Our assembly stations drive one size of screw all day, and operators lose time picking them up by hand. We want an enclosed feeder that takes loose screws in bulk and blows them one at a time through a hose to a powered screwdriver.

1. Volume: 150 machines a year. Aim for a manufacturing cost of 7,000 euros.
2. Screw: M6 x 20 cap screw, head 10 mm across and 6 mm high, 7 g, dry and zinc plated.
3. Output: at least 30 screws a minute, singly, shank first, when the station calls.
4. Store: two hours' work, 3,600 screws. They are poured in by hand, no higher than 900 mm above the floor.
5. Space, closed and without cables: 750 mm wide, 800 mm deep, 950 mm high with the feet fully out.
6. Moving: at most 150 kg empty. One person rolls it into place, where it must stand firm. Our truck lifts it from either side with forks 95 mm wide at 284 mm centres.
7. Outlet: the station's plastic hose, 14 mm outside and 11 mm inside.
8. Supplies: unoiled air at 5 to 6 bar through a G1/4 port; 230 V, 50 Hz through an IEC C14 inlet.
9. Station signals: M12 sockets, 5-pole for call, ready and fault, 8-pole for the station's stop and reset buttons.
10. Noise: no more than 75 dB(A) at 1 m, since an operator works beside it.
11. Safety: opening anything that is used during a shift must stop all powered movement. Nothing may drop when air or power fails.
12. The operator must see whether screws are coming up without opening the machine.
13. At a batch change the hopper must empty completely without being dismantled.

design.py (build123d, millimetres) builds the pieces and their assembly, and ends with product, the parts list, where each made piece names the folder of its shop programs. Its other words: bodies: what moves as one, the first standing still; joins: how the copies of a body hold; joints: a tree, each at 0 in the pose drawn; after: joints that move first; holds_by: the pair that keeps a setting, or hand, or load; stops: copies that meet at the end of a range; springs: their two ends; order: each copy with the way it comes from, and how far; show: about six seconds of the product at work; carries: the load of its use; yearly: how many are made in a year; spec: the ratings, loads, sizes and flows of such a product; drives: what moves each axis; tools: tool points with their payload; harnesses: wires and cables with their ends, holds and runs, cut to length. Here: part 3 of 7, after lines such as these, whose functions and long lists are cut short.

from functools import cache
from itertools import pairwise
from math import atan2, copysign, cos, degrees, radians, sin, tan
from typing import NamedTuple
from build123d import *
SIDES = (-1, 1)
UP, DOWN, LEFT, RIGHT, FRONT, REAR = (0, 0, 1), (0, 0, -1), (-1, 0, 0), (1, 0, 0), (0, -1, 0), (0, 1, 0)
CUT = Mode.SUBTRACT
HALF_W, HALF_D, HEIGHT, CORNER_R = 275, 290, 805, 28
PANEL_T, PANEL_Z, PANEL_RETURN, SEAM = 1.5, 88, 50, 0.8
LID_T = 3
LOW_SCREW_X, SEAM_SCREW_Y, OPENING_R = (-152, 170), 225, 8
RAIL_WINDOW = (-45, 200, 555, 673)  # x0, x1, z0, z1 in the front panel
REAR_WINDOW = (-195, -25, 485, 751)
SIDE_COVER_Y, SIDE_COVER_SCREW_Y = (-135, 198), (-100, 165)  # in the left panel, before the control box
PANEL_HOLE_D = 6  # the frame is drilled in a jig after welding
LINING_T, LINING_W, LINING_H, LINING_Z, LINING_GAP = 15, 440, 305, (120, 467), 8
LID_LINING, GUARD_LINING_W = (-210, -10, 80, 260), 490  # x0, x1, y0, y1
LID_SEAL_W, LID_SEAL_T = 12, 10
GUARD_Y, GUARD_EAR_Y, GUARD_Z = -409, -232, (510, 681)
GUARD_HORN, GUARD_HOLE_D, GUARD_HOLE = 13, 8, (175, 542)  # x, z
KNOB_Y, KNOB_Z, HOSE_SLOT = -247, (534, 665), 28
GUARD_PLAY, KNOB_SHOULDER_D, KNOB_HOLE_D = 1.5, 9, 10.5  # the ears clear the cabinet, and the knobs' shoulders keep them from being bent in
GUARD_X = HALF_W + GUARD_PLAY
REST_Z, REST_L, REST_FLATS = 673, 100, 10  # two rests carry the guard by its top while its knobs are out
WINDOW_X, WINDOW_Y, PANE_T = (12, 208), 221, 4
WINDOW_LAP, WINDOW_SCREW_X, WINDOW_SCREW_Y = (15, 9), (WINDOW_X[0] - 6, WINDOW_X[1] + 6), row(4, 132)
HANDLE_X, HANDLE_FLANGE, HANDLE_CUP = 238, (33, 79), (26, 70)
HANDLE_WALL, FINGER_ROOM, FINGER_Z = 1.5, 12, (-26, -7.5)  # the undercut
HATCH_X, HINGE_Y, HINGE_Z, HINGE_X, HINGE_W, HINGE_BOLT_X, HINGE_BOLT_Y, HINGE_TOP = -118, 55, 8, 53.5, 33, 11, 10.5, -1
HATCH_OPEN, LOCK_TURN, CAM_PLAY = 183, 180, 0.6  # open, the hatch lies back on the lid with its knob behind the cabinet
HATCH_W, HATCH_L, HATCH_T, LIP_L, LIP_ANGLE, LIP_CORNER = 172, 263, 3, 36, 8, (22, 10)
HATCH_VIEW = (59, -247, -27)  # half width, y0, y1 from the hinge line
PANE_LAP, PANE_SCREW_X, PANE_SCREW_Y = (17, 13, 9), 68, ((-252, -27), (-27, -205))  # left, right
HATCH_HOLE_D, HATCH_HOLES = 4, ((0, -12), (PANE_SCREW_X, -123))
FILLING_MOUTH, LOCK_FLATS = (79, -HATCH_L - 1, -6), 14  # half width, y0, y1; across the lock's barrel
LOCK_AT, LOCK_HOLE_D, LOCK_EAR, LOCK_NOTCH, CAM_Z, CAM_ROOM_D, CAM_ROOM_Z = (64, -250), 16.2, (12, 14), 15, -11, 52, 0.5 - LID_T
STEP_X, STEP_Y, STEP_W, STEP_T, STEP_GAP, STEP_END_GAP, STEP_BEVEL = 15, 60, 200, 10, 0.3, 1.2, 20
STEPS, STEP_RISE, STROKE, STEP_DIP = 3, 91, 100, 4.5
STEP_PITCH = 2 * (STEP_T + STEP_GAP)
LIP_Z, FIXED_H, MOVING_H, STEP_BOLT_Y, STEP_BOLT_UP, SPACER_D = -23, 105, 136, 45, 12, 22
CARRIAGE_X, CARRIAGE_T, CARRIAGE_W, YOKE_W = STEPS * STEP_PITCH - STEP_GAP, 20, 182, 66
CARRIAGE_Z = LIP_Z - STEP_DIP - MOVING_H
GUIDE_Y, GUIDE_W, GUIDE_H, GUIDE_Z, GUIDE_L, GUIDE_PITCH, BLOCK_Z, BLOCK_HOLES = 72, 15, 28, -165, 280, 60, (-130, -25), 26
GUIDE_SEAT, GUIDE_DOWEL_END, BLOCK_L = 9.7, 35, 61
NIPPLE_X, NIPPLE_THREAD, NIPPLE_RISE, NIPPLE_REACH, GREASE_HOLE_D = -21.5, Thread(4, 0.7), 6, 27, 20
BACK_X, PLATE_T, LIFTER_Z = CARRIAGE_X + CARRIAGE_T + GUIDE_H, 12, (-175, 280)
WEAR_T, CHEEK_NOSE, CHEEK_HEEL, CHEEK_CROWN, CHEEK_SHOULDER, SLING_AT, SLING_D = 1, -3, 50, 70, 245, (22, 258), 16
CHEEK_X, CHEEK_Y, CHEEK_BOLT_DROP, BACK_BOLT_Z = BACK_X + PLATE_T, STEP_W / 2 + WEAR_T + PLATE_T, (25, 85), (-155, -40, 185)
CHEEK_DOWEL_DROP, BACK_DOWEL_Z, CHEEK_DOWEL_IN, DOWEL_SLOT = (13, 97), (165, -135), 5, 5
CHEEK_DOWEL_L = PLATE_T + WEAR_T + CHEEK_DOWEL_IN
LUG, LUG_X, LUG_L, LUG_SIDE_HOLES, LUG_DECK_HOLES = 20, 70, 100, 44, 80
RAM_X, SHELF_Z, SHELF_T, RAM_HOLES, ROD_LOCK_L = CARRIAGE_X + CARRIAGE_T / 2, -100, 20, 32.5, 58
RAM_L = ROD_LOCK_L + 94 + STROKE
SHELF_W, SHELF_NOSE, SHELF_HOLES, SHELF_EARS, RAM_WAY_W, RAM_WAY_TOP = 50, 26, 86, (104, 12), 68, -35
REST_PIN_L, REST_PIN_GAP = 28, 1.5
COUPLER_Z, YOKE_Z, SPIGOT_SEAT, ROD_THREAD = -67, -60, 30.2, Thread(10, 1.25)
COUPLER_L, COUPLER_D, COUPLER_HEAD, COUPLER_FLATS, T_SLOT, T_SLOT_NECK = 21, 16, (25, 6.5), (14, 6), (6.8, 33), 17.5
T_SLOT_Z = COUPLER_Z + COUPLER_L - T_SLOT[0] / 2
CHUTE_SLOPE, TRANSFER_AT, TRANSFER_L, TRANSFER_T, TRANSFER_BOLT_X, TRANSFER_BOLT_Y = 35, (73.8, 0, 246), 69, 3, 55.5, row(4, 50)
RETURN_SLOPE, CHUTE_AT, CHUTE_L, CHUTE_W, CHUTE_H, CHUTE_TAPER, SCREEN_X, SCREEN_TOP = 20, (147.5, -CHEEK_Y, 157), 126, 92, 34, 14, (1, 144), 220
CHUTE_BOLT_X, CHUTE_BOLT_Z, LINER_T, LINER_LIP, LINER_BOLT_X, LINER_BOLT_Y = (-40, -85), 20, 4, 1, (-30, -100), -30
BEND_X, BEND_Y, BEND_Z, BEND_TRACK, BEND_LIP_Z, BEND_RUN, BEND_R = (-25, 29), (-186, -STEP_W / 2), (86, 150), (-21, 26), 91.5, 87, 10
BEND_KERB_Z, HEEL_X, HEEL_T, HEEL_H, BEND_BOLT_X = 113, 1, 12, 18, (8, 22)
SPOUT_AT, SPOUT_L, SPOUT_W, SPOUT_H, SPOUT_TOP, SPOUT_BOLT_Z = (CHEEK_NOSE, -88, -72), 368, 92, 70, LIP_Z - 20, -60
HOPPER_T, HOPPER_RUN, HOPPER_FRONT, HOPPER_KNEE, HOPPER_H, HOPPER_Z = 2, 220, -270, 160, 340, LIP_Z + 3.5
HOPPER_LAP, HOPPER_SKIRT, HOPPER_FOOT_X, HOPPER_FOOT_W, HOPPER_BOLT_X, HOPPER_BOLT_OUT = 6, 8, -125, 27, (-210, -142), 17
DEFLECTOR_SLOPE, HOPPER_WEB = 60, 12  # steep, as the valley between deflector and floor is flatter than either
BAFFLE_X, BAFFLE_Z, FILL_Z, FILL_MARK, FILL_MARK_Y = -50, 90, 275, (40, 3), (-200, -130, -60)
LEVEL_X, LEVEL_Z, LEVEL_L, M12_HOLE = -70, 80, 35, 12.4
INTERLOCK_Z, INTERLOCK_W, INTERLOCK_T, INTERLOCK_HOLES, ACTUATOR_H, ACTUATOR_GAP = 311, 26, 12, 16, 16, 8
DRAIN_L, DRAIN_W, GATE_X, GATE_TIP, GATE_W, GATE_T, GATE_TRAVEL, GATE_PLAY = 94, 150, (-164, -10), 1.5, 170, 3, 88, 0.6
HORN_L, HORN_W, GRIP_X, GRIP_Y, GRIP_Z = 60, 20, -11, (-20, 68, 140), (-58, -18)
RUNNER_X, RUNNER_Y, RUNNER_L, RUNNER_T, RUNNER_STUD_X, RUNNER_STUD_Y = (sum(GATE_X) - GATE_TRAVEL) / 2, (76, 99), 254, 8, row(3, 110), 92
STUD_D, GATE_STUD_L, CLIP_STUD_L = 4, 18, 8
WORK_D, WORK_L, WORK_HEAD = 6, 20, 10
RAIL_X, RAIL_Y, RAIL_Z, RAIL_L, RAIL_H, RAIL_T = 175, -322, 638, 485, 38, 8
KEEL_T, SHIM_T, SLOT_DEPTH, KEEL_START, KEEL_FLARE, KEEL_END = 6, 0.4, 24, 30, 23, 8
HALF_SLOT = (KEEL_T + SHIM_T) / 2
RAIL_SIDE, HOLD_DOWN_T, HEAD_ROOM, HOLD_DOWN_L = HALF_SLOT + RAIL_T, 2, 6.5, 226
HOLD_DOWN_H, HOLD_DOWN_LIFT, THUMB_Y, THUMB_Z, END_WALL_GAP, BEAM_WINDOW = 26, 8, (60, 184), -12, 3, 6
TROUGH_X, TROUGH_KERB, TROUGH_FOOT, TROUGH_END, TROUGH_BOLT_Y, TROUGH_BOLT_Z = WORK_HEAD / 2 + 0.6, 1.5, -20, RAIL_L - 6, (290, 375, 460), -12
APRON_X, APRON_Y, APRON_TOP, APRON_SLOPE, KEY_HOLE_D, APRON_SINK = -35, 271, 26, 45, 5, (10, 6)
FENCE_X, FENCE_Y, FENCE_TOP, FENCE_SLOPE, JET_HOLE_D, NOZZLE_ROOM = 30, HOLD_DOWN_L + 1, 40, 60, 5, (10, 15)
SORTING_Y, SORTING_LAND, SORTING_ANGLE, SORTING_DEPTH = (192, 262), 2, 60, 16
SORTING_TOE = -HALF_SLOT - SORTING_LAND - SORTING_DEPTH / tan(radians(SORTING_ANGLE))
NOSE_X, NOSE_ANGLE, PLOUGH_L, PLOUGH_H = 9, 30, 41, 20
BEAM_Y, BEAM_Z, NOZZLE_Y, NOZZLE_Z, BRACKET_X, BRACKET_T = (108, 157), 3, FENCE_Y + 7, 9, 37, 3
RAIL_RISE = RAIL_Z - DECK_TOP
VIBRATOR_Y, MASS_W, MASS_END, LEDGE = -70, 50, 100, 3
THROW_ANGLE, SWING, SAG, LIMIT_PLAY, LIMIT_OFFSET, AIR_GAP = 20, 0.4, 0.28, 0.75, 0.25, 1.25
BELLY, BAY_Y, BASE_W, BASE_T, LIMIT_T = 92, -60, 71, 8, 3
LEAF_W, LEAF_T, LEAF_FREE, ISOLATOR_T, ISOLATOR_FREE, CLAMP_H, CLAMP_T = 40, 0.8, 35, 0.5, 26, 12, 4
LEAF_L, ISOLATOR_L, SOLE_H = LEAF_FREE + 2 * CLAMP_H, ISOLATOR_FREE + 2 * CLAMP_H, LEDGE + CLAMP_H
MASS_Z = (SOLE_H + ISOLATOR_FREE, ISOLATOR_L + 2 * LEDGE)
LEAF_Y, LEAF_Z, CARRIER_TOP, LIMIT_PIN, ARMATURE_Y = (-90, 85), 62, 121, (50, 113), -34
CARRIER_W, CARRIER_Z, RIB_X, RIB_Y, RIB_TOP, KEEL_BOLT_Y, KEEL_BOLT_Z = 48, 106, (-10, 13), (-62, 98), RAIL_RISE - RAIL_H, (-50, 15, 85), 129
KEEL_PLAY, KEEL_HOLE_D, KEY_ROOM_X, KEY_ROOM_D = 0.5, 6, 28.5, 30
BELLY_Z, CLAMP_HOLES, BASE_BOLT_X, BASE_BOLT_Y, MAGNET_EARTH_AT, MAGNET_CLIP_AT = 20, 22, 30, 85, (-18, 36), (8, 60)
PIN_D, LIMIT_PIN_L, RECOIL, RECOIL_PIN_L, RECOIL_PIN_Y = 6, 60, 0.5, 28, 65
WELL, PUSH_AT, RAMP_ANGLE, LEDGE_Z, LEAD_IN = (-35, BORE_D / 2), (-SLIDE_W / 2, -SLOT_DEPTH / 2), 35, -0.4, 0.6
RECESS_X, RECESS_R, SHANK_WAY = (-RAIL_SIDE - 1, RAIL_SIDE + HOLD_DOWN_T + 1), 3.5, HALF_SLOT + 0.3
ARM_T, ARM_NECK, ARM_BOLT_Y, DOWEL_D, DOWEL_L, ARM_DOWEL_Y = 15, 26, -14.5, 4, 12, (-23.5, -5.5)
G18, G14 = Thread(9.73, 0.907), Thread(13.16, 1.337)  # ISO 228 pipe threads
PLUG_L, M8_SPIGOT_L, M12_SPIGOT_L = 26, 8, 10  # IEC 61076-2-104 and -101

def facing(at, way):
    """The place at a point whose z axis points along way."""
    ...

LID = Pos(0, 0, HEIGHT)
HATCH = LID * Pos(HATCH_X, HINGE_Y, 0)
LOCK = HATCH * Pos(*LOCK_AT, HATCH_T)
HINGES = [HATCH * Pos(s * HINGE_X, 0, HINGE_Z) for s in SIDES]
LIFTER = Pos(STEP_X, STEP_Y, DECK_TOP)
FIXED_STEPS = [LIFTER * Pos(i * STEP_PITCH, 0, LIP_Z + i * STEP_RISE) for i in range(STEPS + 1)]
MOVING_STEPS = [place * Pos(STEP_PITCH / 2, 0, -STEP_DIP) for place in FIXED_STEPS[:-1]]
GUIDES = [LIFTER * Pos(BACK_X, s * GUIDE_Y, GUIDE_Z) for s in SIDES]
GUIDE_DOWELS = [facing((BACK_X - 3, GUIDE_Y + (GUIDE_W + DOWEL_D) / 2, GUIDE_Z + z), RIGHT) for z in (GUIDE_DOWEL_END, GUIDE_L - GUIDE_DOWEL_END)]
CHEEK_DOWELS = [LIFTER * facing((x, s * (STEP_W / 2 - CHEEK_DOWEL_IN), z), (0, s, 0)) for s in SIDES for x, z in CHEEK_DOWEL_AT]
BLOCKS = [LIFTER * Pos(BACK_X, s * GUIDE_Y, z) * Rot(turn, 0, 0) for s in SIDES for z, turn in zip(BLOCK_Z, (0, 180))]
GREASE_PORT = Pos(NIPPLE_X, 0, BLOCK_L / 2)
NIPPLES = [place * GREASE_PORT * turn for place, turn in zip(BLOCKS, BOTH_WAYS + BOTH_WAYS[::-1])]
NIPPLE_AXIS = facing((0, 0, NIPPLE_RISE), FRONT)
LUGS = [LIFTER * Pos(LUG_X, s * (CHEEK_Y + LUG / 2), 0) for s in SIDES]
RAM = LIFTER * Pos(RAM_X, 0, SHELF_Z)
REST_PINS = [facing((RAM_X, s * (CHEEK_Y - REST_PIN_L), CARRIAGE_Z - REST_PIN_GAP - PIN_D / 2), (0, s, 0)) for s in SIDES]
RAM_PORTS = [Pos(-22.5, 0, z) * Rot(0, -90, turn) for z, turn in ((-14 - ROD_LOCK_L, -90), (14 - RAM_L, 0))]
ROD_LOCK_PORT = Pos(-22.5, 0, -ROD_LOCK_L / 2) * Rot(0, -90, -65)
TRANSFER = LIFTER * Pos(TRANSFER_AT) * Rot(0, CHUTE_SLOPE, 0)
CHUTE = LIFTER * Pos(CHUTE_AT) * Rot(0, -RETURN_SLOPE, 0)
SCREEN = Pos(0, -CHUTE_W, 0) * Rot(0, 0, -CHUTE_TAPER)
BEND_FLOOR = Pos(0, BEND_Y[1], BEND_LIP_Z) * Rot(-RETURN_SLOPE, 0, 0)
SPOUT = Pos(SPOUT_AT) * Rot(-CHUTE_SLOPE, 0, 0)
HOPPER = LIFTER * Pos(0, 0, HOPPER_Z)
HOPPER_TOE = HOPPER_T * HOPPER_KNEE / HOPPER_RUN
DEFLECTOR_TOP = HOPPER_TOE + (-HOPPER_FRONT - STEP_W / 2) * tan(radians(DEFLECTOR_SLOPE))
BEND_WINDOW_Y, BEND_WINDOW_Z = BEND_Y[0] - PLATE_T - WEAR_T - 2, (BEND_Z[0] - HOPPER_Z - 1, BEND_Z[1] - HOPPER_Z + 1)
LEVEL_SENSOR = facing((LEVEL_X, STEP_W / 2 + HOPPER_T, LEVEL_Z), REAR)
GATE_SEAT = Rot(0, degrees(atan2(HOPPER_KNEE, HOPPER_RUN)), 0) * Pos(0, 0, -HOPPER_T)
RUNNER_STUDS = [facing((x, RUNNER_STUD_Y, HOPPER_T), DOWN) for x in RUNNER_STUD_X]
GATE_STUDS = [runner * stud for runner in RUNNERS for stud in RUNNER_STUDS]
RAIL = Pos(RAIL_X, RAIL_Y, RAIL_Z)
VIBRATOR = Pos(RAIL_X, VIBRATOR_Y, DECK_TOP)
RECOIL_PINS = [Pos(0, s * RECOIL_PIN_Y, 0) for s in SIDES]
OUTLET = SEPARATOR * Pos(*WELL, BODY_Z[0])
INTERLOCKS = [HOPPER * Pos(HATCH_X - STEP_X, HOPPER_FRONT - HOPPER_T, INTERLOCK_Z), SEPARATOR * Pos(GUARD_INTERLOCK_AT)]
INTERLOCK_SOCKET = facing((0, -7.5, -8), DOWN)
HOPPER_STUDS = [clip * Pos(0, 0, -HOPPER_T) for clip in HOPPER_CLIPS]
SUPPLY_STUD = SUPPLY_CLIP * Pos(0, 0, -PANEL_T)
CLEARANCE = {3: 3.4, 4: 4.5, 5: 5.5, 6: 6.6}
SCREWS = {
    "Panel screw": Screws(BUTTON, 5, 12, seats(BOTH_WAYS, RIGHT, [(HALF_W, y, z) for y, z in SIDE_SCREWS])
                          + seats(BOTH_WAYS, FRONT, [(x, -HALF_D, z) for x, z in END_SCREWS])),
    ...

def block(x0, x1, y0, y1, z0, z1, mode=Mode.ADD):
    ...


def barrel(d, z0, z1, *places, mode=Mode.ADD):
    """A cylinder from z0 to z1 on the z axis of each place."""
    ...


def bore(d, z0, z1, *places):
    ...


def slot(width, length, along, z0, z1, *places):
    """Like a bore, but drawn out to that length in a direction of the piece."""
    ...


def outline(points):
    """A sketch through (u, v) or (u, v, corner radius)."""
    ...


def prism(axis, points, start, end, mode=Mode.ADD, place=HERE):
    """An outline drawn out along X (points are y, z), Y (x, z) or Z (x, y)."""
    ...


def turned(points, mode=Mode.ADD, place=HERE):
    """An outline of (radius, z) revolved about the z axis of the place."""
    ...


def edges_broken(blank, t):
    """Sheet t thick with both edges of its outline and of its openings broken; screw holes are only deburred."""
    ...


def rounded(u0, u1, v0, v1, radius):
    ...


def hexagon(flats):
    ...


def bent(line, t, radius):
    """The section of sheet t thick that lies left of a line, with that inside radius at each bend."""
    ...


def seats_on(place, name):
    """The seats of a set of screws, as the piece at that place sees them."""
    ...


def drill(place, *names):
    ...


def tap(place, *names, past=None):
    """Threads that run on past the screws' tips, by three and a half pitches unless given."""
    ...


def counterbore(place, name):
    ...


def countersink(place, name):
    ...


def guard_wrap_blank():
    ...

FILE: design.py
def make_guard_wrap():
    return edges_broken(guard_wrap_blank(), PANEL_T)


def guard_top_blank():
    """Lies inside the wrap; its horns follow the cabinet's corners."""
    front, r = GUARD_Y + PANEL_T, CORNER_R - PANEL_T
    with BuildPart() as part:
        prism("Z", [(-GUARD_X, front, r), (GUARD_X, front, r), (GUARD_X, GUARD_HORN - HALF_D), (-GUARD_X, GUARD_HORN - HALF_D)], 0, PANEL_T)
        prism("Z", rounded(-GUARD_X, GUARD_X, -HALF_D - GUARD_PLAY, 0, CORNER_R + GUARD_PLAY), 0, PANEL_T, CUT)
    return part.part


def make_guard_top():
    return edges_broken(guard_top_blank(), PANEL_T)


def guard_floor_blank():
    (x, y, _), half = OUTLET.position, HOSE_SLOT / 2
    with BuildPart() as part:
        add(guard_top_blank())
        prism("Z", rounded(x - half, x + half, y - half, 0, half - 1), 0, PANEL_T, CUT)  # slot for the feed hose
    return part.part


def make_guard_floor():
    return edges_broken(guard_floor_blank(), PANEL_T)


def make_guard_rest():
    with BuildPart() as part:
        prism("Z", hexagon(REST_FLATS), 0, REST_L)
        barrel(5, -10, 0)
        bore(5, REST_L - 10, REST_L)
    return part.part


def make_knob():
    """Its shoulder passes the guard's ear and is tightened on the cabinet."""
    r, seat = KNOB_SHOULDER_D / 2, -PANEL_T - GUARD_PLAY
    with BuildPart() as part:
        turned([(0, seat - 12), (2.5, seat - 12), (2.5, seat), (r, seat), (r, 0), (9, 0), (9, 2.5), (4.5, 5, 1), (4.5, 17, 1), (9, 19.5), (9, 24, 1), (0, 24)])
    return part.part


# ---------------------------------------------------------------- sound lining of self-adhesive foam


def lining(x0, x1, height=LINING_H):
    prism("Y", rounded(x0, x1, 0, height, 5), 0, LINING_T)


def make_side_lining():
    with BuildPart() as part:
        lining(-LINING_W / 2, LINING_W / 2)
    return part.part


def make_cover_lining():
    with BuildPart() as part:
        lining(LINING_GAP - SIDE_COVER_Y[1], -LINING_GAP - SIDE_COVER_Y[0])
    return part.part


def make_front_lining():
    x0, _, z0, z1 = RAIL_WINDOW
    with BuildPart() as part:
        lining(-LINING_W / 2, LINING_W / 2)
        prism("Y", rounded(x0 - LINING_GAP, LINING_W, z0 - LINING_GAP - LINING_Z[1], z1 + LINING_GAP - LINING_Z[1], 12), 0, LINING_T, CUT)
    return part.part


def make_rear_lining():
    with BuildPart() as part:
        lining(-LINING_W / 2, -REAR_WINDOW[1] - LINING_GAP)
    return part.part


def make_guard_lining():
    (low, high), (x, z) = GUARD_Z, GUARD_HOLE
    with BuildPart() as part:
        lining(-GUARD_LINING_W / 2, GUARD_LINING_W / 2, high - low - 2 * LINING_GAP)
        bore(2 * GUARD_HOLE_D, 0, LINING_T, facing((x, 0, z - low - LINING_GAP), REAR))
    return part.part


def make_lid_lining():
    with BuildPart() as part:
        prism("Z", rounded(*LID_LINING, 5), -LID_T - LINING_T, -LID_T)
    return part.part


# ---------------------------------------------------------------- lid and hatch


def lid_blank():
    """A fixed guard: its handles lift it once the eight corner screws are out of the frame."""
    w, l, (half, y0, y1) = HANDLE_CUP[0] / 2 + 0.2, HANDLE_CUP[1] / 2 + 0.2, FILLING_MOUTH
    with BuildPart() as part:
        prism("Z", rounded(-HALF_W, HALF_W, -HALF_D, HALF_D, CORNER_R), -LID_T, 0)
        prism("Z", rounded(*WINDOW_X, -WINDOW_Y, WINDOW_Y, 2), -LID_T, 0, CUT)
        prism("Z", rounded(HATCH_X - half, HATCH_X + half, HINGE_Y + y0, HINGE_Y + y1, 3), -LID_T, 0, CUT)
        for s in SIDES:
            prism("Z", rounded(s * HANDLE_X - w, s * HANDLE_X + w, -l, l, 2), -LID_T, 0, CUT)
        bore(PANEL_HOLE_D, -LID_T, 0, *seats_on(LID, "Lid screw"))
        drill(LID, "Window screw")
        tap(LID, "Hinge screw")
    return part.part


def make_lid():
    return edges_broken(lid_blank(), LID_T)


def make_lid_seal():
    """Closes the joint between lid and panels; the lid presses it onto the top rails"""
    with BuildPart() as part:
        for inset, mode in ((PANEL_T, Mode.ADD), (PANEL_T + LID_SEAL_W, CUT)):
            x, y = HALF_W - inset, HALF_D - inset
            prism("Z", rounded(-x, x, -y, y, CORNER_R - inset), -LID_T - LID_SEAL_T, -LID_T, mode)
    return part.part


def make_window():
    side, end = WINDOW_LAP
    with BuildPart() as part:
        prism("Z", rounded(WINDOW_X[0] - side, WINDOW_X[1] + side, -WINDOW_Y - end, WINDOW_Y + end, 5), -LID_T - PANE_T, -LID_T)
        bore(CLEARANCE[5], -LID_T - PANE_T, 0, *seats_on(LID, "Window screw"))  # with room to grow in the warm
    return part.part


def make_handle():
    """A scoop that runs on under the lid, where the fingers hook in; it is swung into its hole."""
    (fw, fl), (w, l), (low, high) = [v / 2 for v in HANDLE_FLANGE], [v / 2 for v in HANDLE_CUP], FINGER_Z
    with BuildPart() as part:
        prism("Z", rounded(-fw, fw, -fl, fl, 2), 0, HANDLE_WALL)
        prism("Y", [(-w, -LID_T - 0.1), (-w - 0.8, -LID_T - 0.1), (-w, -6)], -15, 15)  # barb
        for t, mode in ((0, Mode.ADD), (HANDLE_WALL, CUT)):
            back, lip, toe = t - w, w - t, w + FINGER_ROOM - t
            prism("Y", [(back, t), (back, t / 3 - 8, 6), (t / 2 - 2, low + t, 8), (toe, low + t, 3), (toe, high - t, 3), (lip, high - t, 0.4 + t), (lip, t)],
                  t + 1.5 - l, l - t - 1.5, mode)
    return part.part


def make_hatch_frame():
    half, (view, y0, y1), a = HATCH_W / 2, HATCH_VIEW, radians(LIP_ANGLE)
    (across, along), ear_x, ear_y = LIP_CORNER, view - LOCK_EAR[0], y0 + LOCK_EAR[1]
    lip = Pos(0, -HATCH_L, 0) * Rot(-LIP_ANGLE, 0, 0)
    with BuildPart() as part:
        prism("X", bent([(-HATCH_L - LIP_L * cos(a), LIP_L * sin(a)), (-HATCH_L, 0), (0, 0)], HATCH_T, HATCH_T), -half, half)
        for s in SIDES:
            prism("Z", [(s * half, along - LIP_L), (s * (half + 1), -LIP_L - 1), (s * (half - across), -LIP_L - 1)], -1, HATCH_T + 1, CUT, lip)
        prism("Z", [(-view, y0, 1), (ear_x, y0, 1), (ear_x, ear_y, 10), (view, ear_y, 1), (view, y1, 1), (-view, y1, 1)], 0, HATCH_T, CUT)
        with BuildSketch(), Locations(LOCK_AT):  # two flats keep the lock from turning
            Circle(LOCK_HOLE_D / 2)
            Rectangle(LOCK_FLATS + 0.2, LOCK_HOLE_D + 1, mode=Mode.INTERSECT)
        extrude(amount=HATCH_T, mode=CUT)
        bore(HATCH_HOLE_D, 0, HATCH_T, *[Pos(x, y) for x, y in HATCH_HOLES])
        drill(HATCH, "Pane screw")
        tap(HATCH, "Hatch screw")
    return part.part


def make_hatch_pane():
    half, y0, y1 = HATCH_VIEW[0] + PANE_LAP[0], HATCH_VIEW[1] - PANE_LAP[1], HATCH_VIEW[2] + PANE_LAP[2]
    x, y = LOCK_AT[0] - LOCK_NOTCH, LOCK_AT[1] + LOCK_NOTCH
    with BuildPart() as part:
        prism("Z", [(-half, y0, 3), (x, y0, 3), (x, y, 6), (half, y, 3), (half, y1, 3), (-half, y1, 3)], -PANE_T, 0)
        bore(CAM_ROOM_D, -PANE_T, CAM_ROOM_Z, Pos(*LOCK_AT))  # room for the cam's tip
        drill(HATCH, "Pane screw")
    return part.part


def make_hinge_base():
    """The leaf on the lid, with the pin."""
    half, across = HINGE_W / 2, Rot(0, 90, 0)
    with BuildPart() as part:
        block(-half, half, 0.5, 16, -HINGE_Z, HINGE_TOP)
        barrel(7, -half, half, across)
        bore(7.6, -8.1, 8.1, across)
        barrel(3, -half, half, across)
        countersink(HINGES[0], "Hinge screw")
    return part.part


def make_hinge_leaf():
    half, across = HINGE_W / 2, Rot(0, 90, 0)
    with BuildPart() as part:
        block(-half, half, -16, -0.5, HATCH_T - HINGE_Z, HINGE_TOP)
        bore(7.6, -half, half, across)
        block(-8, 8, -5, -0.5, HATCH_T - HINGE_Z, HINGE_TOP)
        barrel(7, -8, 8, across)
        bore(3.06, -half, half, across)
        countersink(HINGES[0], "Hatch screw")
    return part.part


def make_lock_housing():
    with BuildPart() as part:
        turned([(5.05, -8), (8, -8), (8, 0), (12, 0), (12, 2), (10.5, 4), (5.05, 4)])
        spanner_flats(LOCK_FLATS, -8, 0)
    return part.part


def make_lock_knob():
    """Wing knob with its key and square-ended spindle."""
    with BuildPart() as part:
        turned([(0, -8.2), (5, -8.2), (5, 4.1), (10, 4.1), (8, 18, 2), (0, 18)])
        prism("Y", [(-19, 4.1, 1), (19, 4.1, 1), (15, 17, 4), (-15, 17, 4)], -3.5, 3.5)
        block(-5, 5, -2, 2, 17, 23)
        barrel(19, -2, 2, facing((0, 0, 28.5), REAR))
        bore(4, -2, 2, facing((0, 0, 33), REAR))
        block(-3, 3, -3, 3, -10.9, -8.2)
        tap(LOCK, "Cam screw")
    return part.part


def make_lock_cam():
    """Its raised tip turns under the lid."""
    under = -HATCH_T - LID_T - CAM_PLAY
    with BuildPart() as part:
        prism("Z", rounded(-7, 24, -7, 7, 6), CAM_Z, -8.2)
        prism("Z", rounded(17, 23.5, -4, 4, 2), -8.2, under)
        block(-3.03, 3.03, -3.03, 3.03, CAM_Z, -8.2, CUT)
    return part.part


# ---------------------------------------------------------------- lifter and hopper


def step_plate(height, width):
    """A plate whose top falls toward the next step."""
    prism("Y", [(0, 0), (STEP_T, -STEP_T * tan(radians(STEP_BEVEL))), (STEP_T, -height), (0, -height)], -width / 2, width / 2)


def dowel_seats(place):
    """A hole and a slot in each end of a plate."""
    tips = [place.inverse() * dowel for dowel in CHEEK_DOWELS]
    floors = [tip * Pos(0, 0, -3) for tip in tips[::2]]
    bore(DOWEL_D, 0, PLATE_T, *floors)
    with Locations(*floors):
        Cone(0, DOWEL_D / 2, 0.18 * DOWEL_D, align=(Align.CENTER, Align.CENTER, Align.MAX), mode=CUT)  # the drill's point
    slot(DOWEL_D, DOWEL_SLOT, UP, -1, CHEEK_DOWEL_IN, *tips[1::2])


def make_fixed_step():
    with BuildPart() as part:
        step_plate(FIXED_H, STEP_W)
        tap(FIXED_STEPS[0], "Cheek screw")
        dowel_seats(FIXED_STEPS[0])
    return part.part


def make_moving_step():
    with BuildPart() as part:
        step_plate(MOVING_H, STEP_W - 2 * STEP_END_GAP)
        counterbore(MOVING_STEPS[0], "Low step screw")
    return part.part


def make_short_spacer(length=STEP_PITCH):
    with BuildPart() as part:
        barrel(SPACER_D, 0, length)
        bore(CLEARANCE[6], 0, length)
    return part.part


def make_long_spacer():
    return make_short_spacer(2 * STEP_PITCH)


def make_carriage_blank():
    half, gap, top = CARRIAGE_W / 2, YOKE_W / 2, CARRIAGE_Z + (STEPS - 1) * STEP_RISE + 2 * STEP_BOLT_UP
    with BuildPart() as part:
        prism("X", [(-half, CARRIAGE_Z), (-gap, CARRIAGE_Z), (-gap, YOKE_Z, 10), (gap, YOKE_Z, 10), (gap, CARRIAGE_Z), (half, CARRIAGE_Z),
                    (half, top, 10), (-half, top, 10)], CARRIAGE_X, CARRIAGE_X + CARRIAGE_T)
    return part.part


def make_carriage():
    """Straddles the cylinder and carries all three moving steps; the floating joint slides into its T-slot."""
    with BuildPart() as part:
        add(make_carriage_blank())
        slot(*T_SLOT, REAR, 0, CARRIAGE_T, facing((CARRIAGE_X, 0, T_SLOT_Z), RIGHT))
        block(CARRIAGE_X, CARRIAGE_X + CARRIAGE_T, -T_SLOT_NECK / 2, T_SLOT_NECK / 2, YOKE_Z, T_SLOT_Z, CUT)
        counterbore(LIFTER, "Block screw")
        tap(LIFTER, "Low step screw", "Middle step screw", "Top step screw", past=12)
    return part.part


def make_back_plate():
    slope = radians(CHUTE_SLOPE)
    top = [(x, TRANSFER_AT[2] - (x - TRANSFER_AT[0]) * tan(slope) - TRANSFER_T / cos(slope)) for x in (CHEEK_X, BACK_X)]
    with BuildPart() as part:
        prism("Y", [(BACK_X, LIFTER_Z[0]), (CHEEK_X, LIFTER_Z[0]), *top], -STEP_W / 2, STEP_W / 2)
        prism("X", rounded(-RAM_WAY_W / 2, RAM_WAY_W / 2, 2 * LIFTER_Z[0], RAM_WAY_TOP, 10), BACK_X, CHEEK_X, CUT)  # way out for the cylinder
        tap(LIFTER, "Guide screw", "Cheek screw", "Transfer screw", "Shelf screw")  # rail bed 15: M4 at 60
        bore(DOWEL_D, 0, PLATE_T + 3, *GUIDE_DOWELS)
        dowel_seats(LIFTER)
    return part.part


def cheek_blank(y0, y1):
    (low, high), (x, z) = LIFTER_Z, SLING_AT
    prism("Y", [(0, SPOUT_TOP - 2, 6), (CHEEK_NOSE, SPOUT_TOP - 8), (CHEEK_NOSE, LIP_Z - FIXED_H), (CHEEK_HEEL, low), (CHEEK_X, low),
                (CHEEK_X, CHEEK_SHOULDER), (CHEEK_CROWN, high, 10), (0, high, 5)], y0, y1)
    bore(SLING_D, y0, y1, facing((x, 0, z), REAR))  # for a sling
    bore(GREASE_HOLE_D, 0, CHEEK_Y, *[LIFTER.inverse() * nipple * NIPPLE_AXIS for nipple in NIPPLES])  # for the grease gun, with the steps down


def wear_plate(side):
    """Clamped between cheek and steps, it keeps the screws off the aluminium."""
    cheek_blank(side * STEP_W / 2, side * (STEP_W / 2 + WEAR_T))
    drill(LIFTER, "Cheek screw")
    bore(CLEARANCE[DOWEL_D], 0, PLATE_T, *[LIFTER.inverse() * dowel for dowel in CHEEK_DOWELS])
    bore(CLEARANCE[PIN_D], 0, REST_PIN_L, *REST_PINS)


def make_front_wear_plate():
    with BuildPart() as part:
        wear_plate(-1)
        block(BEND_X[0], BEND_X[1] + STEP_GAP, -CHEEK_Y, 0, *BEND_Z, CUT)  # fits round the mouth of the return bend
    return part.part


def make_rear_wear_plate():
    """Its wing reaches over the feed rail and closes the far end of the trough."""
    tip, foot = RAIL_X - STEP_X + FENCE_X, RAIL_RISE + END_WALL_GAP
    with BuildPart() as part:
        wear_plate(1)
        prism("Y", [(CHEEK_X, foot), (tip, foot, 2), (tip, RAIL_RISE + FENCE_TOP, 3), (CHEEK_X, CHEEK_SHOULDER)], STEP_W / 2, STEP_W / 2 + WEAR_T)
    return part.part


def cheek(side):
    cheek_blank(side * (CHEEK_Y - PLATE_T), side * CHEEK_Y)
    counterbore(LIFTER, "Cheek screw")
    bore(DOWEL_D, 0, CHEEK_DOWEL_L, *[LIFTER.inverse() * dowel for dowel in CHEEK_DOWELS])
    bore(PIN_D, 0, REST_PIN_L, *REST_PINS)
    tap(LIFTER, "Lug screw", "Chute screw", "Emptying chute screw")


def make_front_cheek():
    with BuildPart() as part:
        cheek(-1)
        prism("Y", rounded(BEND_X[0], BEND_X[1] + 6, *BEND_Z, 6), -CHEEK_Y, 0, CUT)  # the return bend lies on its sill
        tap(LIFTER, "Bend screw", "Mount screw", past=4)
    return part.part


def make_rear_cheek():
    with BuildPart() as part:
        cheek(1)
    return part.part


def make_lifter_lug():
    with BuildPart() as part:
        block(-LUG_L / 2, LUG_L / 2, -LUG / 2, LUG / 2, 0, LUG)
        drill(LUGS[0], "Lug screw", "Lifter screw")
        tap(LUGS[0], "Mount screw", past=LUG)
    return part.part


def make_cylinder_shelf():
    """ISO 15552 mounting face, size 32. It reaches through the back plate, and its ears are screwed on from outside."""
    half, ear, seat = SHELF_W / 2, SHELF_EARS[0] / 2, CHEEK_X - RAM_X
    side = [(-SHELF_NOSE, half, 3), (seat, half, 7), (seat, ear), (seat + SHELF_EARS[1], ear)]
    with BuildPart() as part:
        prism("Z", [(x, -y, *r) for x, y, *r in side] + side[::-1], 0, SHELF_T)
        bore(SPIGOT_SEAT, 0, SHELF_T)
        chamfer(part.edges().filter_by(GeomType.CIRCLE).group_by(Axis.Z)[0].sort_by(SortBy.RADIUS)[-1], LEAD_IN)
        drill(RAM, "Cylinder screw", "Shelf screw")
    return part.part


def guide_section(play=0.0):
    """Profile rail 15, standing on x = 0 toward -x."""
    half = [(0, 7.5), (-4, 7.5), (-6, 5), (-9, 5), (-11, 7.5), (-15 - play, 7.5)]
    return [(x, y + play) for x, y in half] + [(x, -y - play) for x, y in half[::-1]]


def make_guide_rail():
    with BuildPart() as part:
        prism("Z", guide_section(), 0, GUIDE_L)
        drill(GUIDES[0], "Guide screw")
        bore(7.5, 0, 6, *seats_on(GUIDES[0], "Guide screw"))
    return part.part


def make_guide_block():
    with BuildPart() as part:
        block(-GUIDE_H, -4.3, -17, 17, -20, 20)
        block(1 - GUIDE_H, -4.3, -16.5, 16.5, -BLOCK_L / 2, BLOCK_L / 2)  # end caps with their wipers
        prism("Z", guide_section(0.04), -BLOCK_L / 2, BLOCK_L / 2, CUT)
        bore(NIPPLE_THREAD.d, -6, 0, GREASE_PORT)
        tap(BLOCKS[0], "Block screw", past=2)
    return part.part


def make_grease_nipple():
    """An elbow whose neck carries a DIN 71412 cone head out past the carriage."""
    tip = NIPPLE_REACH
    neck = [(0, 0), (3, 0), (3, tip - 7.5), (2.4, tip - 6.5), (2.4, tip - 5), (3.25, tip - 3), (2, tip), (0, tip)]
    with BuildPart() as part:
        barrel(NIPPLE_THREAD.d, -4.5, 0)
        prism("Z", rounded(-4, 4, -4, 4, 1), 0, NIPPLE_RISE + 4)
        revolve(NIPPLE_AXIS * (Plane.XZ * outline(neck)), NIPPLE_AXIS.z_axis)
    return part.part

def make_lift_cylinder():
    """ISO 15552, 32 bore, with a rod lock before its head; z = 0 is its front face."""
    with BuildPart() as part:
        prism("Z", rounded(-22, 22, -22, 22, 8), -RAM_L, 0)
        for z0, z1 in ((0.5 - ROD_LOCK_L, 0), (-28 - ROD_LOCK_L, -ROD_LOCK_L), (-RAM_L, 28 - RAM_L)):
            prism("Z", rounded(-22.5, 22.5, -22.5, 22.5, 4), z0, z1)
        barrel(30, -RAM_L - 4, 18)
        bore(32, 37 - RAM_L, -37 - ROD_LOCK_L)
        bore(12.06, -37 - ROD_LOCK_L, 18)
        tap(RAM, "Cylinder screw", past=6)
        bore(G18.d, -8.5, 0, *RAM_PORTS)
        bore(5, -13, 0, *RAM_PORTS)
        bore(5, -6, 0, ROD_LOCK_PORT)  # M5
        bore(4, 14 - RAM_L, -14 - ROD_LOCK_L, Pos(-12, 0, 0))  # from each port to its end of the barrel
        block(-2.5, 2.5, -23, -17.5, 28 - RAM_L, -28 - ROD_LOCK_L, CUT)  # sensor slot
    return part.part


def make_lift_rod():
    with BuildPart() as part:
        barrel(31.94, 37 - RAM_L, 57 - RAM_L)
        barrel(12, 57 - RAM_L, 26)
        barrel(10, 26, 48)
    return part.part


def make_floating_joint():
    """Screwed on the rod, M10 x 1.25. Its head floats in the carriage's T-slot, so the guides put no side load on the rod."""
    (head, thick), (across, height), r = COUPLER_HEAD, COUPLER_FLATS, ROD_THREAD.d / 2
    with BuildPart() as part:
        turned([(r, 0), (COUPLER_D / 2, 0), (COUPLER_D / 2, COUPLER_L - thick), (head / 2, COUPLER_L - thick), (head / 2, COUPLER_L), (r, COUPLER_L)])
        spanner_flats(across, 0, height)
    return part.part


def make_slot_switch():
    with BuildPart() as part:
        Box(5, 5, 25)
    return part.part


def make_transfer_slide():
    half = STEP_W / 2 - STEP_GAP
    with BuildPart() as part:
        prism("Z", rounded(0, TRANSFER_L, -half, half, 1), -TRANSFER_T, 0)
        countersink(TRANSFER, "Transfer screw")
    return part.part


def chute_floor(inset, lip=0):
    """The outline of the return chute's floor at a distance inside its flanges, and past its ends by a lip."""
    taper, ends = radians(CHUTE_TAPER), (-CHUTE_L - lip, lip)
    return [(x, inset / cos(taper) - CHUTE_W - x * tan(taper)) for x in ends] + [(x, -inset) for x in ends[::-1]]


def make_return_chute():
    """Its front flange draws in toward the bend, and rises to a screen that catches what the jet blows off the rail."""
    (left, right), taper, fold, rim = SCREEN_X, radians(CHUTE_TAPER), 2 * PANEL_T, 5
    start, end = (x / cos(taper) - fold * tan(taper) for x in (-CHUTE_L, 0))

    def on_screen(x, z, *radius):
        point = (CHUTE.inverse() * LIFTER * Pos(x, 0, z)).position
        return point.X / cos(taper), point.Z, *radius

    with BuildPart() as part:
        prism("Z", chute_floor(fold), 0, PANEL_T)
        prism("X", bent([(-rim, 0), (0, 0), (0, CHUTE_H)], PANEL_T, PANEL_T), -CHUTE_L, 0)
        # The rear flange ends upright before the bend
        prism("Y", [(-CHUTE_L, rim), ((CHUTE_H - rim) * tan(radians(RETURN_SLOPE)) - CHUTE_L, CHUTE_H), (-CHUTE_L, CHUTE_H)], -PANEL_T, 0, CUT)
        with Locations(SCREEN * Pos((start + end) / 2, fold, fold) * Rot(0, 90, -90)):
            Cylinder(fold, end - start, 90, align=(Align.MIN, Align.MIN, Align.CENTER))
            Cylinder(PANEL_T, end - start, 90, align=(Align.MIN, Align.MIN, Align.CENTER), mode=CUT)
        prism("Y", [(start, rim), (start, fold), (end, fold), (end, rim), on_screen(right, SCREEN_TOP, 5), on_screen(left, SCREEN_TOP, 5),
                    on_screen(left, BEND_Z[1] + 1), on_screen(BEND_TRACK[1] + 1, BEND_Z[1] + 1)], 0, PANEL_T, place=SCREEN)
        drill(CHUTE, "Chute screw", "Liner screw")
    return part.part


def make_return_liner():
    with BuildPart() as part:
        prism("Z", [(x, y, 1) for x, y in chute_floor(2 * PANEL_T, LINER_LIP)], PANEL_T, PANEL_T + LINER_T)
        countersink(CHUTE, "Liner screw")
    return part.part


def make_return_bend():
    """Lies in the hopper's side and the front cheek; the return chute ends over its low wall, and its heel is screwed to the cheek."""
    (outer, inner), (low, high) = BEND_TRACK, BEND_Z
    with BuildPart() as part:
        block(*BEND_X, *BEND_Y, low, high)
        block(HEEL_X, BEND_X[1], -CHEEK_Y - HEEL_T, -CHEEK_Y, low - HEEL_H, low)
        block(inner, BEND_X[1], *BEND_Y, BEND_KERB_Z, high, CUT)
        prism("Z", [(outer, -BEND_RUN, BEND_R), (inner, -BEND_RUN), (inner, 0), (outer, 0)], 0, high - low, CUT, BEND_FLOOR)
        drill(LIFTER, "Bend screw")
    return part.part


def make_emptying_chute():
    """Hangs on the cheeks under the gate, and ends behind the rear service cover."""
    rim, half = 8, CHEEK_Y + 3
    _, y, z = (SPOUT * Pos(0, 0, rim)).position
    with BuildPart() as part:
        prism("Y", bent([(-SPOUT_W, SPOUT_H), (-SPOUT_W, 0), (0, 0), (0, SPOUT_H)], PANEL_T, PANEL_T), 0, SPOUT_L, place=SPOUT)
        prism("X", [(SPOUT_L, rim), (SPOUT_L, SPOUT_H), (SPOUT_L - SPOUT_H / 2, SPOUT_H)], -SPOUT_W, 0, CUT, SPOUT)
        block(CHEEK_NOSE - PANEL_T, CHEEK_NOSE, -half, half, SPOUT_TOP, 0, CUT)
        prism("X", [(-half, z - 3, 3), (y - rim, z - 3), (y - rim / 2, z), (y, z), (half, z - (half - y) * tan(radians(CHUTE_SLOPE))), (half, SPOUT_TOP, 5),
                    (-half, SPOUT_TOP, 5)], CHEEK_NOSE - PANEL_T, CHEEK_NOSE)
        bore(STUD_D, 0, PANEL_T, LIFTER.inverse() * SUPPLY_STUD)
        drill(LIFTER, "Emptying chute screw")
    return part.part


def make_hopper_floor():
    with BuildPart() as part:
        prism("Y", bent([(0, 0), (-HOPPER_RUN, HOPPER_KNEE), (-HOPPER_RUN, HOPPER_H)], HOPPER_T, HOPPER_T), HOPPER_FRONT, STEP_W / 2)
        prism("Z", rounded(-DRAIN_L, DRAIN_L, -DRAIN_W / 2, DRAIN_W / 2, 5), 0, HOPPER_T, CUT, GATE_SEAT)
        bore(STUD_D, 0, HOPPER_T, *[HOPPER.inverse() * stud for stud in GATE_STUDS])
    return part.part


def make_gate():
    """It is pushed up the slope by its grip to empty the hopper, and slides shut by its weight; two horns keep it from cocking."""
    top, under, half, between = -GATE_PLAY, -GATE_PLAY - GATE_T, DRAIN_W / 2, GATE_W / 2 - HORN_W
    with BuildPart() as part:
        prism("Z", rounded(*GATE_X, -GATE_W / 2, GATE_W / 2, 4), under, top)
        prism("Z", rounded(GATE_X[0] - HORN_L, GATE_X[0] + HORN_L, -between, between, OPENING_R), under, top, CUT)
        block(GATE_X[1], GATE_TIP, -half, half, under, top)
    return part.part


def make_gate_grip():
    """Stands on edge under the gate, and reaches out under the rear runner."""
    (start, neck, end), (low, high), root = GRIP_Y, GRIP_Z, -GATE_PLAY - GATE_T
    with BuildPart() as part:
        prism("X", [(start, root), (start, high, 5), (neck, low, 10), (end, low, 6), (end, high, 6), (neck, high, 3), (neck, root)], GRIP_X - GATE_T, GRIP_X)
    return part.part


def make_gate_runner():
    """The ends of its rebate stop the gate."""
    half = (GATE_X[1] - GATE_X[0] + GATE_TRAVEL) / 2
    with BuildPart() as part:
        block(-RUNNER_L / 2, RUNNER_L / 2, *RUNNER_Y, -RUNNER_T, 0)
        prism("Z", rounded(-half, half, 0, GATE_W / 2 + GATE_PLAY, 3), -GATE_T - GATE_PLAY, 0, CUT)
        bore(CLEARANCE[STUD_D], 0, GATE_STUD_L, *RUNNER_STUDS)
    return part.part


def hopper_end(y, side):
    """An end wall whose inside is at y, with an arch over the gate's grip and a foot folded outward onto the deck."""
    left, foot, out = -HOPPER_RUN - HOPPER_LAP, -HOPPER_Z, y + side * HOPPER_T
    arch = (-3 - HOPPER_FOOT_X) * HOPPER_KNEE / HOPPER_RUN - HOPPER_SKIRT
    prism("Y", [(0, -HOPPER_SKIRT), (0, HOPPER_H), (left, HOPPER_H), (left, foot + 7), (HOPPER_FOOT_X, foot + 7), (HOPPER_FOOT_X, arch, 10),
                (-3, -HOPPER_SKIRT)], y, out)
    prism("X", bent([(y, foot + 10), (y, foot), (y + side * HOPPER_FOOT_W, foot)][::side], HOPPER_T, HOPPER_T), left, HOPPER_FOOT_X)
    drill(HOPPER, "Hopper screw")


def make_hopper_front():
    with BuildPart() as part:
        hopper_end(HOPPER_FRONT, -1)
        bore(STUD_D, 0, HOPPER_T, *[HOPPER.inverse() * stud for stud in HOPPER_STUDS])
        drill(HOPPER, "Hatch interlock screw")
    return part.part


def make_hopper_back():
    with BuildPart() as part:
        hopper_end(STEP_W / 2, 1)
        bore(M12_HOLE, -HOPPER_T, 0, LEVEL_SENSOR)  # level sensor M12
    return part.part


def make_hopper_side():
    """Closes the hopper above the deflector; a web leads round the window for the return bend."""
    back = -STEP_W / 2
    with BuildPart() as part:
        prism("X", [(back, HOPPER_TOE), (back, HOPPER_H), (HOPPER_FRONT, HOPPER_H), (HOPPER_FRONT, DEFLECTOR_TOP - HOPPER_WEB),
                    (BEND_WINDOW_Y - HOPPER_WEB, BEND_WINDOW_Z[0] - HOPPER_WEB), (back - HOPPER_LAP, HOPPER_TOE)], -HOPPER_T, 0)
        prism("X", rounded(BEND_WINDOW_Y, 0, *BEND_WINDOW_Z, 1), -HOPPER_T, 0, CUT)
    return part.part


def make_hopper_deflector():
    """The second slope, which leads from the front wall to the steps; it is notched for the return bend."""
    knee, top, low, high = [(HOPPER_TOE - z) / sin(radians(DEFLECTOR_SLOPE)) for z in (HOPPER_KNEE, DEFLECTOR_TOP, *BEND_WINDOW_Z)]
    left = HOPPER_T - HOPPER_RUN
    with BuildPart() as part:
        prism("Z", [(0, 0), (left, knee, 2 * HOPPER_T), (left, top), (0, top)], 0, HOPPER_T)
        prism("Z", rounded(BEND_X[0] + HOPPER_T - 1, HOPPER_T, high, low + HOPPER_T / tan(radians(DEFLECTOR_SLOPE)), 1), 0, HOPPER_T, CUT)
    return part.part


def make_hopper_baffle():
    """Welded between the end walls, and to the deflector, on which its slanted edge stands."""
    slope = radians(DEFLECTOR_SLOPE)
    corner = DEFLECTOR_TOP + HOPPER_T / cos(slope)
    with BuildPart() as part:
        prism("X", [(HOPPER_FRONT, corner), (HOPPER_FRONT + (corner - BAFFLE_Z) / tan(slope), BAFFLE_Z), (STEP_W / 2, BAFFLE_Z),
                    (STEP_W / 2, HOPPER_H), (HOPPER_FRONT, HOPPER_H)], BAFFLE_X - HOPPER_T, BAFFLE_X)
        with BuildSketch(Plane.YZ.offset(BAFFLE_X)), Locations(*[(y, FILL_Z) for y in FILL_MARK_Y]):
            SlotOverall(*FILL_MARK)
        extrude(amount=-HOPPER_T, mode=CUT)
    return part.part


def make_level_sensor():
    with BuildPart() as part:
        barrel(12, -10, LEVEL_L)
        barrel(8, LEVEL_L, LEVEL_L + M8_SPIGOT_L)  # M8 connector
    return part.part


def make_interlock():
    """Safety switch that answers to its own coded actuator only, across its upright face."""
    with BuildPart() as part:
        prism("Y", rounded(-INTERLOCK_W / 2, INTERLOCK_W / 2, -8, 42, 2), -INTERLOCK_T, 0)
        barrel(8, 0, M8_SPIGOT_L, INTERLOCK_SOCKET)  # M8 connector
        drill(INTERLOCKS[0], "Hatch interlock screw")
    return part.part


def make_interlock_tag():
    """The coded actuator; bonded on, it can't be taken off and laid on the switch."""
    with BuildPart() as part:
        prism("Z", rounded(-INTERLOCK_W / 2, INTERLOCK_W / 2, -INTERLOCK_T, 0, 2), -ACTUATOR_H, 0)
    return part.part


# ---------------------------------------------------------------- feed rail and vibrator


def rail_half(side):
    inner, outer = side * HALF_SLOT, side * RAIL_SIDE
    block(inner, outer, 0, RAIL_L, -RAIL_H, 0)


def make_left_feed_rail():
    edge = -HALF_SLOT - SORTING_LAND
    with BuildPart() as part:
        rail_half(-1)
        prism("Y", [(edge, 0), (SORTING_TOE, -SORTING_DEPTH), (SORTING_TOE, 0)], *SORTING_Y, CUT)
        with Locations(*[(SORTING_TOE, y, -SORTING_DEPTH / 2) for y in SORTING_Y]):  # the bevel runs out
            Cone(0, edge - SORTING_TOE, SORTING_DEPTH, mode=CUT)
        tap(RAIL, "Rail screw", "Apron screw", past=4)
    return part.part


def make_right_feed_rail():
    with BuildPart() as part:
        rail_half(1)
        drill(RAIL, "Rail screw")
        tap(RAIL, "Hold down screw", "Fence screw", past=4)
    return part.part


def make_keel():
    """Spaces the rail halves, closes the slot's far end and reaches down between the carrier's ribs."""
    (front, rear), low = [VIBRATOR_Y - RAIL_Y + y for y in RIB_Y], CARRIER_TOP + KEEL_PLAY - RAIL_RISE
    with BuildPart() as part:
        prism("X", [(KEEL_START, -SLOT_DEPTH), (KEEL_START, -RAIL_H), (front - KEEL_FLARE, -RAIL_H, 10), (front, low), (rear, low),
                    (rear + KEEL_FLARE, -RAIL_H, 10), (RAIL_L, -RAIL_H), (RAIL_L, 0), (RAIL_L - KEEL_END, 0), (RAIL_L - KEEL_END, -SLOT_DEPTH, 4)],
              -HALF_SLOT, KEEL_T - HALF_SLOT)
        drill(RAIL, "Rail screw")
        bore(KEEL_HOLE_D, -KEEL_T, 0, *seats_on(RAIL, "Keel screw"))
    return part.part


def make_shim():
    with BuildPart() as part:
        block(HALF_SLOT - SHIM_T, HALF_SLOT, KEEL_START, RAIL_L, -RAIL_H, -SLOT_DEPTH)
        drill(RAIL, "Rail screw")
    return part.part


def trough_brim(top, slope):
    """How far from the slot's middle a side of the trough reaches its top."""
    return TROUGH_X + (top - TROUGH_KERB) / tan(radians(slope))


def trough_side(side, outside, start, top, slope):
    """Sits on the rail's outer corner."""
    prism("Y", [(side * TROUGH_X, 0), (side * TROUGH_X, TROUGH_KERB), (side * trough_brim(top, slope), top), (outside, top), (outside, TROUGH_FOOT),
                (side * RAIL_SIDE, TROUGH_FOOT), (side * RAIL_SIDE, 0)], start, TROUGH_END)


def make_apron():
    with BuildPart() as part:
        trough_side(-1, APRON_X, APRON_Y, APRON_TOP, APRON_SLOPE)
        bore(KEY_HOLE_D, TROUGH_FOOT, APRON_TOP, Pos(-BASE_BOLT_X, VIBRATOR_Y + BASE_BOLT_Y - RAIL_Y))  # passes the key of a vibrator screw
        drill(RAIL, "Apron screw")
        bore(APRON_SINK[0], 0, APRON_SINK[1], *seats_on(RAIL, "Apron screw"))
    return part.part


def make_fence():
    jet, (room, depth) = facing((FENCE_X, NOZZLE_Y, NOZZLE_Z), LEFT), NOZZLE_ROOM
    with BuildPart() as part:
        trough_side(1, FENCE_X, FENCE_Y, FENCE_TOP, FENCE_SLOPE)
        bore(JET_HOLE_D, 0, FENCE_X, jet)
        bore(room, 0, depth, jet)
        drill(RAIL, "Fence screw")
    return part.part


def make_hold_down():
    """Roofs the heads; its slanted nose carries the plough.
    Its slots end on the thumb screws, so it lifts to clear a jam and drops back to the same height."""
    with BuildPart() as part:
        prism("Y", bent([(-RAIL_SIDE, HEAD_ROOM), (RAIL_SIDE, HEAD_ROOM), (RAIL_SIDE, -HOLD_DOWN_H)], HOLD_DOWN_T, HOLD_DOWN_T), 0, HOLD_DOWN_L)
        prism("Z", [(NOSE_X, HOLD_DOWN_L), (-RAIL_SIDE, HOLD_DOWN_L), (-RAIL_SIDE, HOLD_DOWN_L - (NOSE_X + RAIL_SIDE) / tan(radians(NOSE_ANGLE)))],
              0, HEAD_ROOM + HOLD_DOWN_T, CUT)
        fillet(part.edges().filter_by(Axis.Z).group_by(Axis.X)[0].sort_by(Axis.Y)[0], RECESS_R)  # follows the recess in the separator's cap
        for y in BEAM_Y:  # the light barriers look at the heads, which leave no gaps in a queue
            block(WORK_HEAD / 2 + 1, RAIL_SIDE + HOLD_DOWN_T, y - BEAM_WINDOW / 2, y + BEAM_WINDOW / 2, BEAM_Z - BEAM_WINDOW, HEAD_ROOM + HOLD_DOWN_T, CUT)
        with BuildSketch(Plane.YZ.offset(RAIL_SIDE)):
            with Locations(*[(y, THUMB_Z - HOLD_DOWN_LIFT / 2) for y in THUMB_Y]):
                SlotOverall(HOLD_DOWN_LIFT + SCREWS["Hold down screw"].d, CLEARANCE[4], rotation=90)
        extrude(amount=HOLD_DOWN_T, mode=CUT)
    return part.part


def make_plough():
    """Crosses the whole track from the fence's slope, and turns what lies on the heads off toward the return chute.
    Just before it the jet puffs once a stroke, and parts a screw that rides on its neighbours from them, so that it drops."""
    heel, rake = -2, PLOUGH_H / tan(radians(FENCE_SLOPE)) / sin(radians(NOSE_ANGLE))
    with BuildPart() as part:
        prism("X", [(-PLOUGH_L, 0), (heel, 0), (heel + rake, PLOUGH_H, 1), (-PLOUGH_L, PLOUGH_H, 3)], -HOLD_DOWN_T, 0)
    return part.part


def on_leaf(y, z):
    """The point at height z on the seat of the drive leaf that starts at y."""
    return y + (z - LEAF_Z) * tan(radians(THROW_ANGLE)), z


def on_ledge(y, z, reach):
    """The point on the ledge that leaves a drive leaf's seat at height z, that far from it along y."""
    return on_leaf(y, z)[0] + reach, z - reach * tan(radians(THROW_ANGLE))


SEAT_RUN_OUT = LEAF_Y[1] + (LEAF_Z - MASS_Z[1]) / tan(radians(THROW_ANGLE))


def make_vibrator_base():
    with BuildPart() as part:
        block(-BASE_W / 2, BASE_W / 2, -MASS_END - LEDGE, MASS_END + LEDGE, 0, LEDGE)
        block(-BASE_W / 2, BASE_W / 2, -MASS_END, MASS_END, LEDGE, BASE_T)
        block(-LEAF_W / 2, LEAF_W / 2, -MASS_END, MASS_END, BASE_T, SOLE_H)
        bore(PIN_D, 0, SOLE_H, *RECOIL_PINS)
        drill(VIBRATOR, "Vibrator screw")
        tap(VIBRATOR, "Leaf screw")
    return part.part
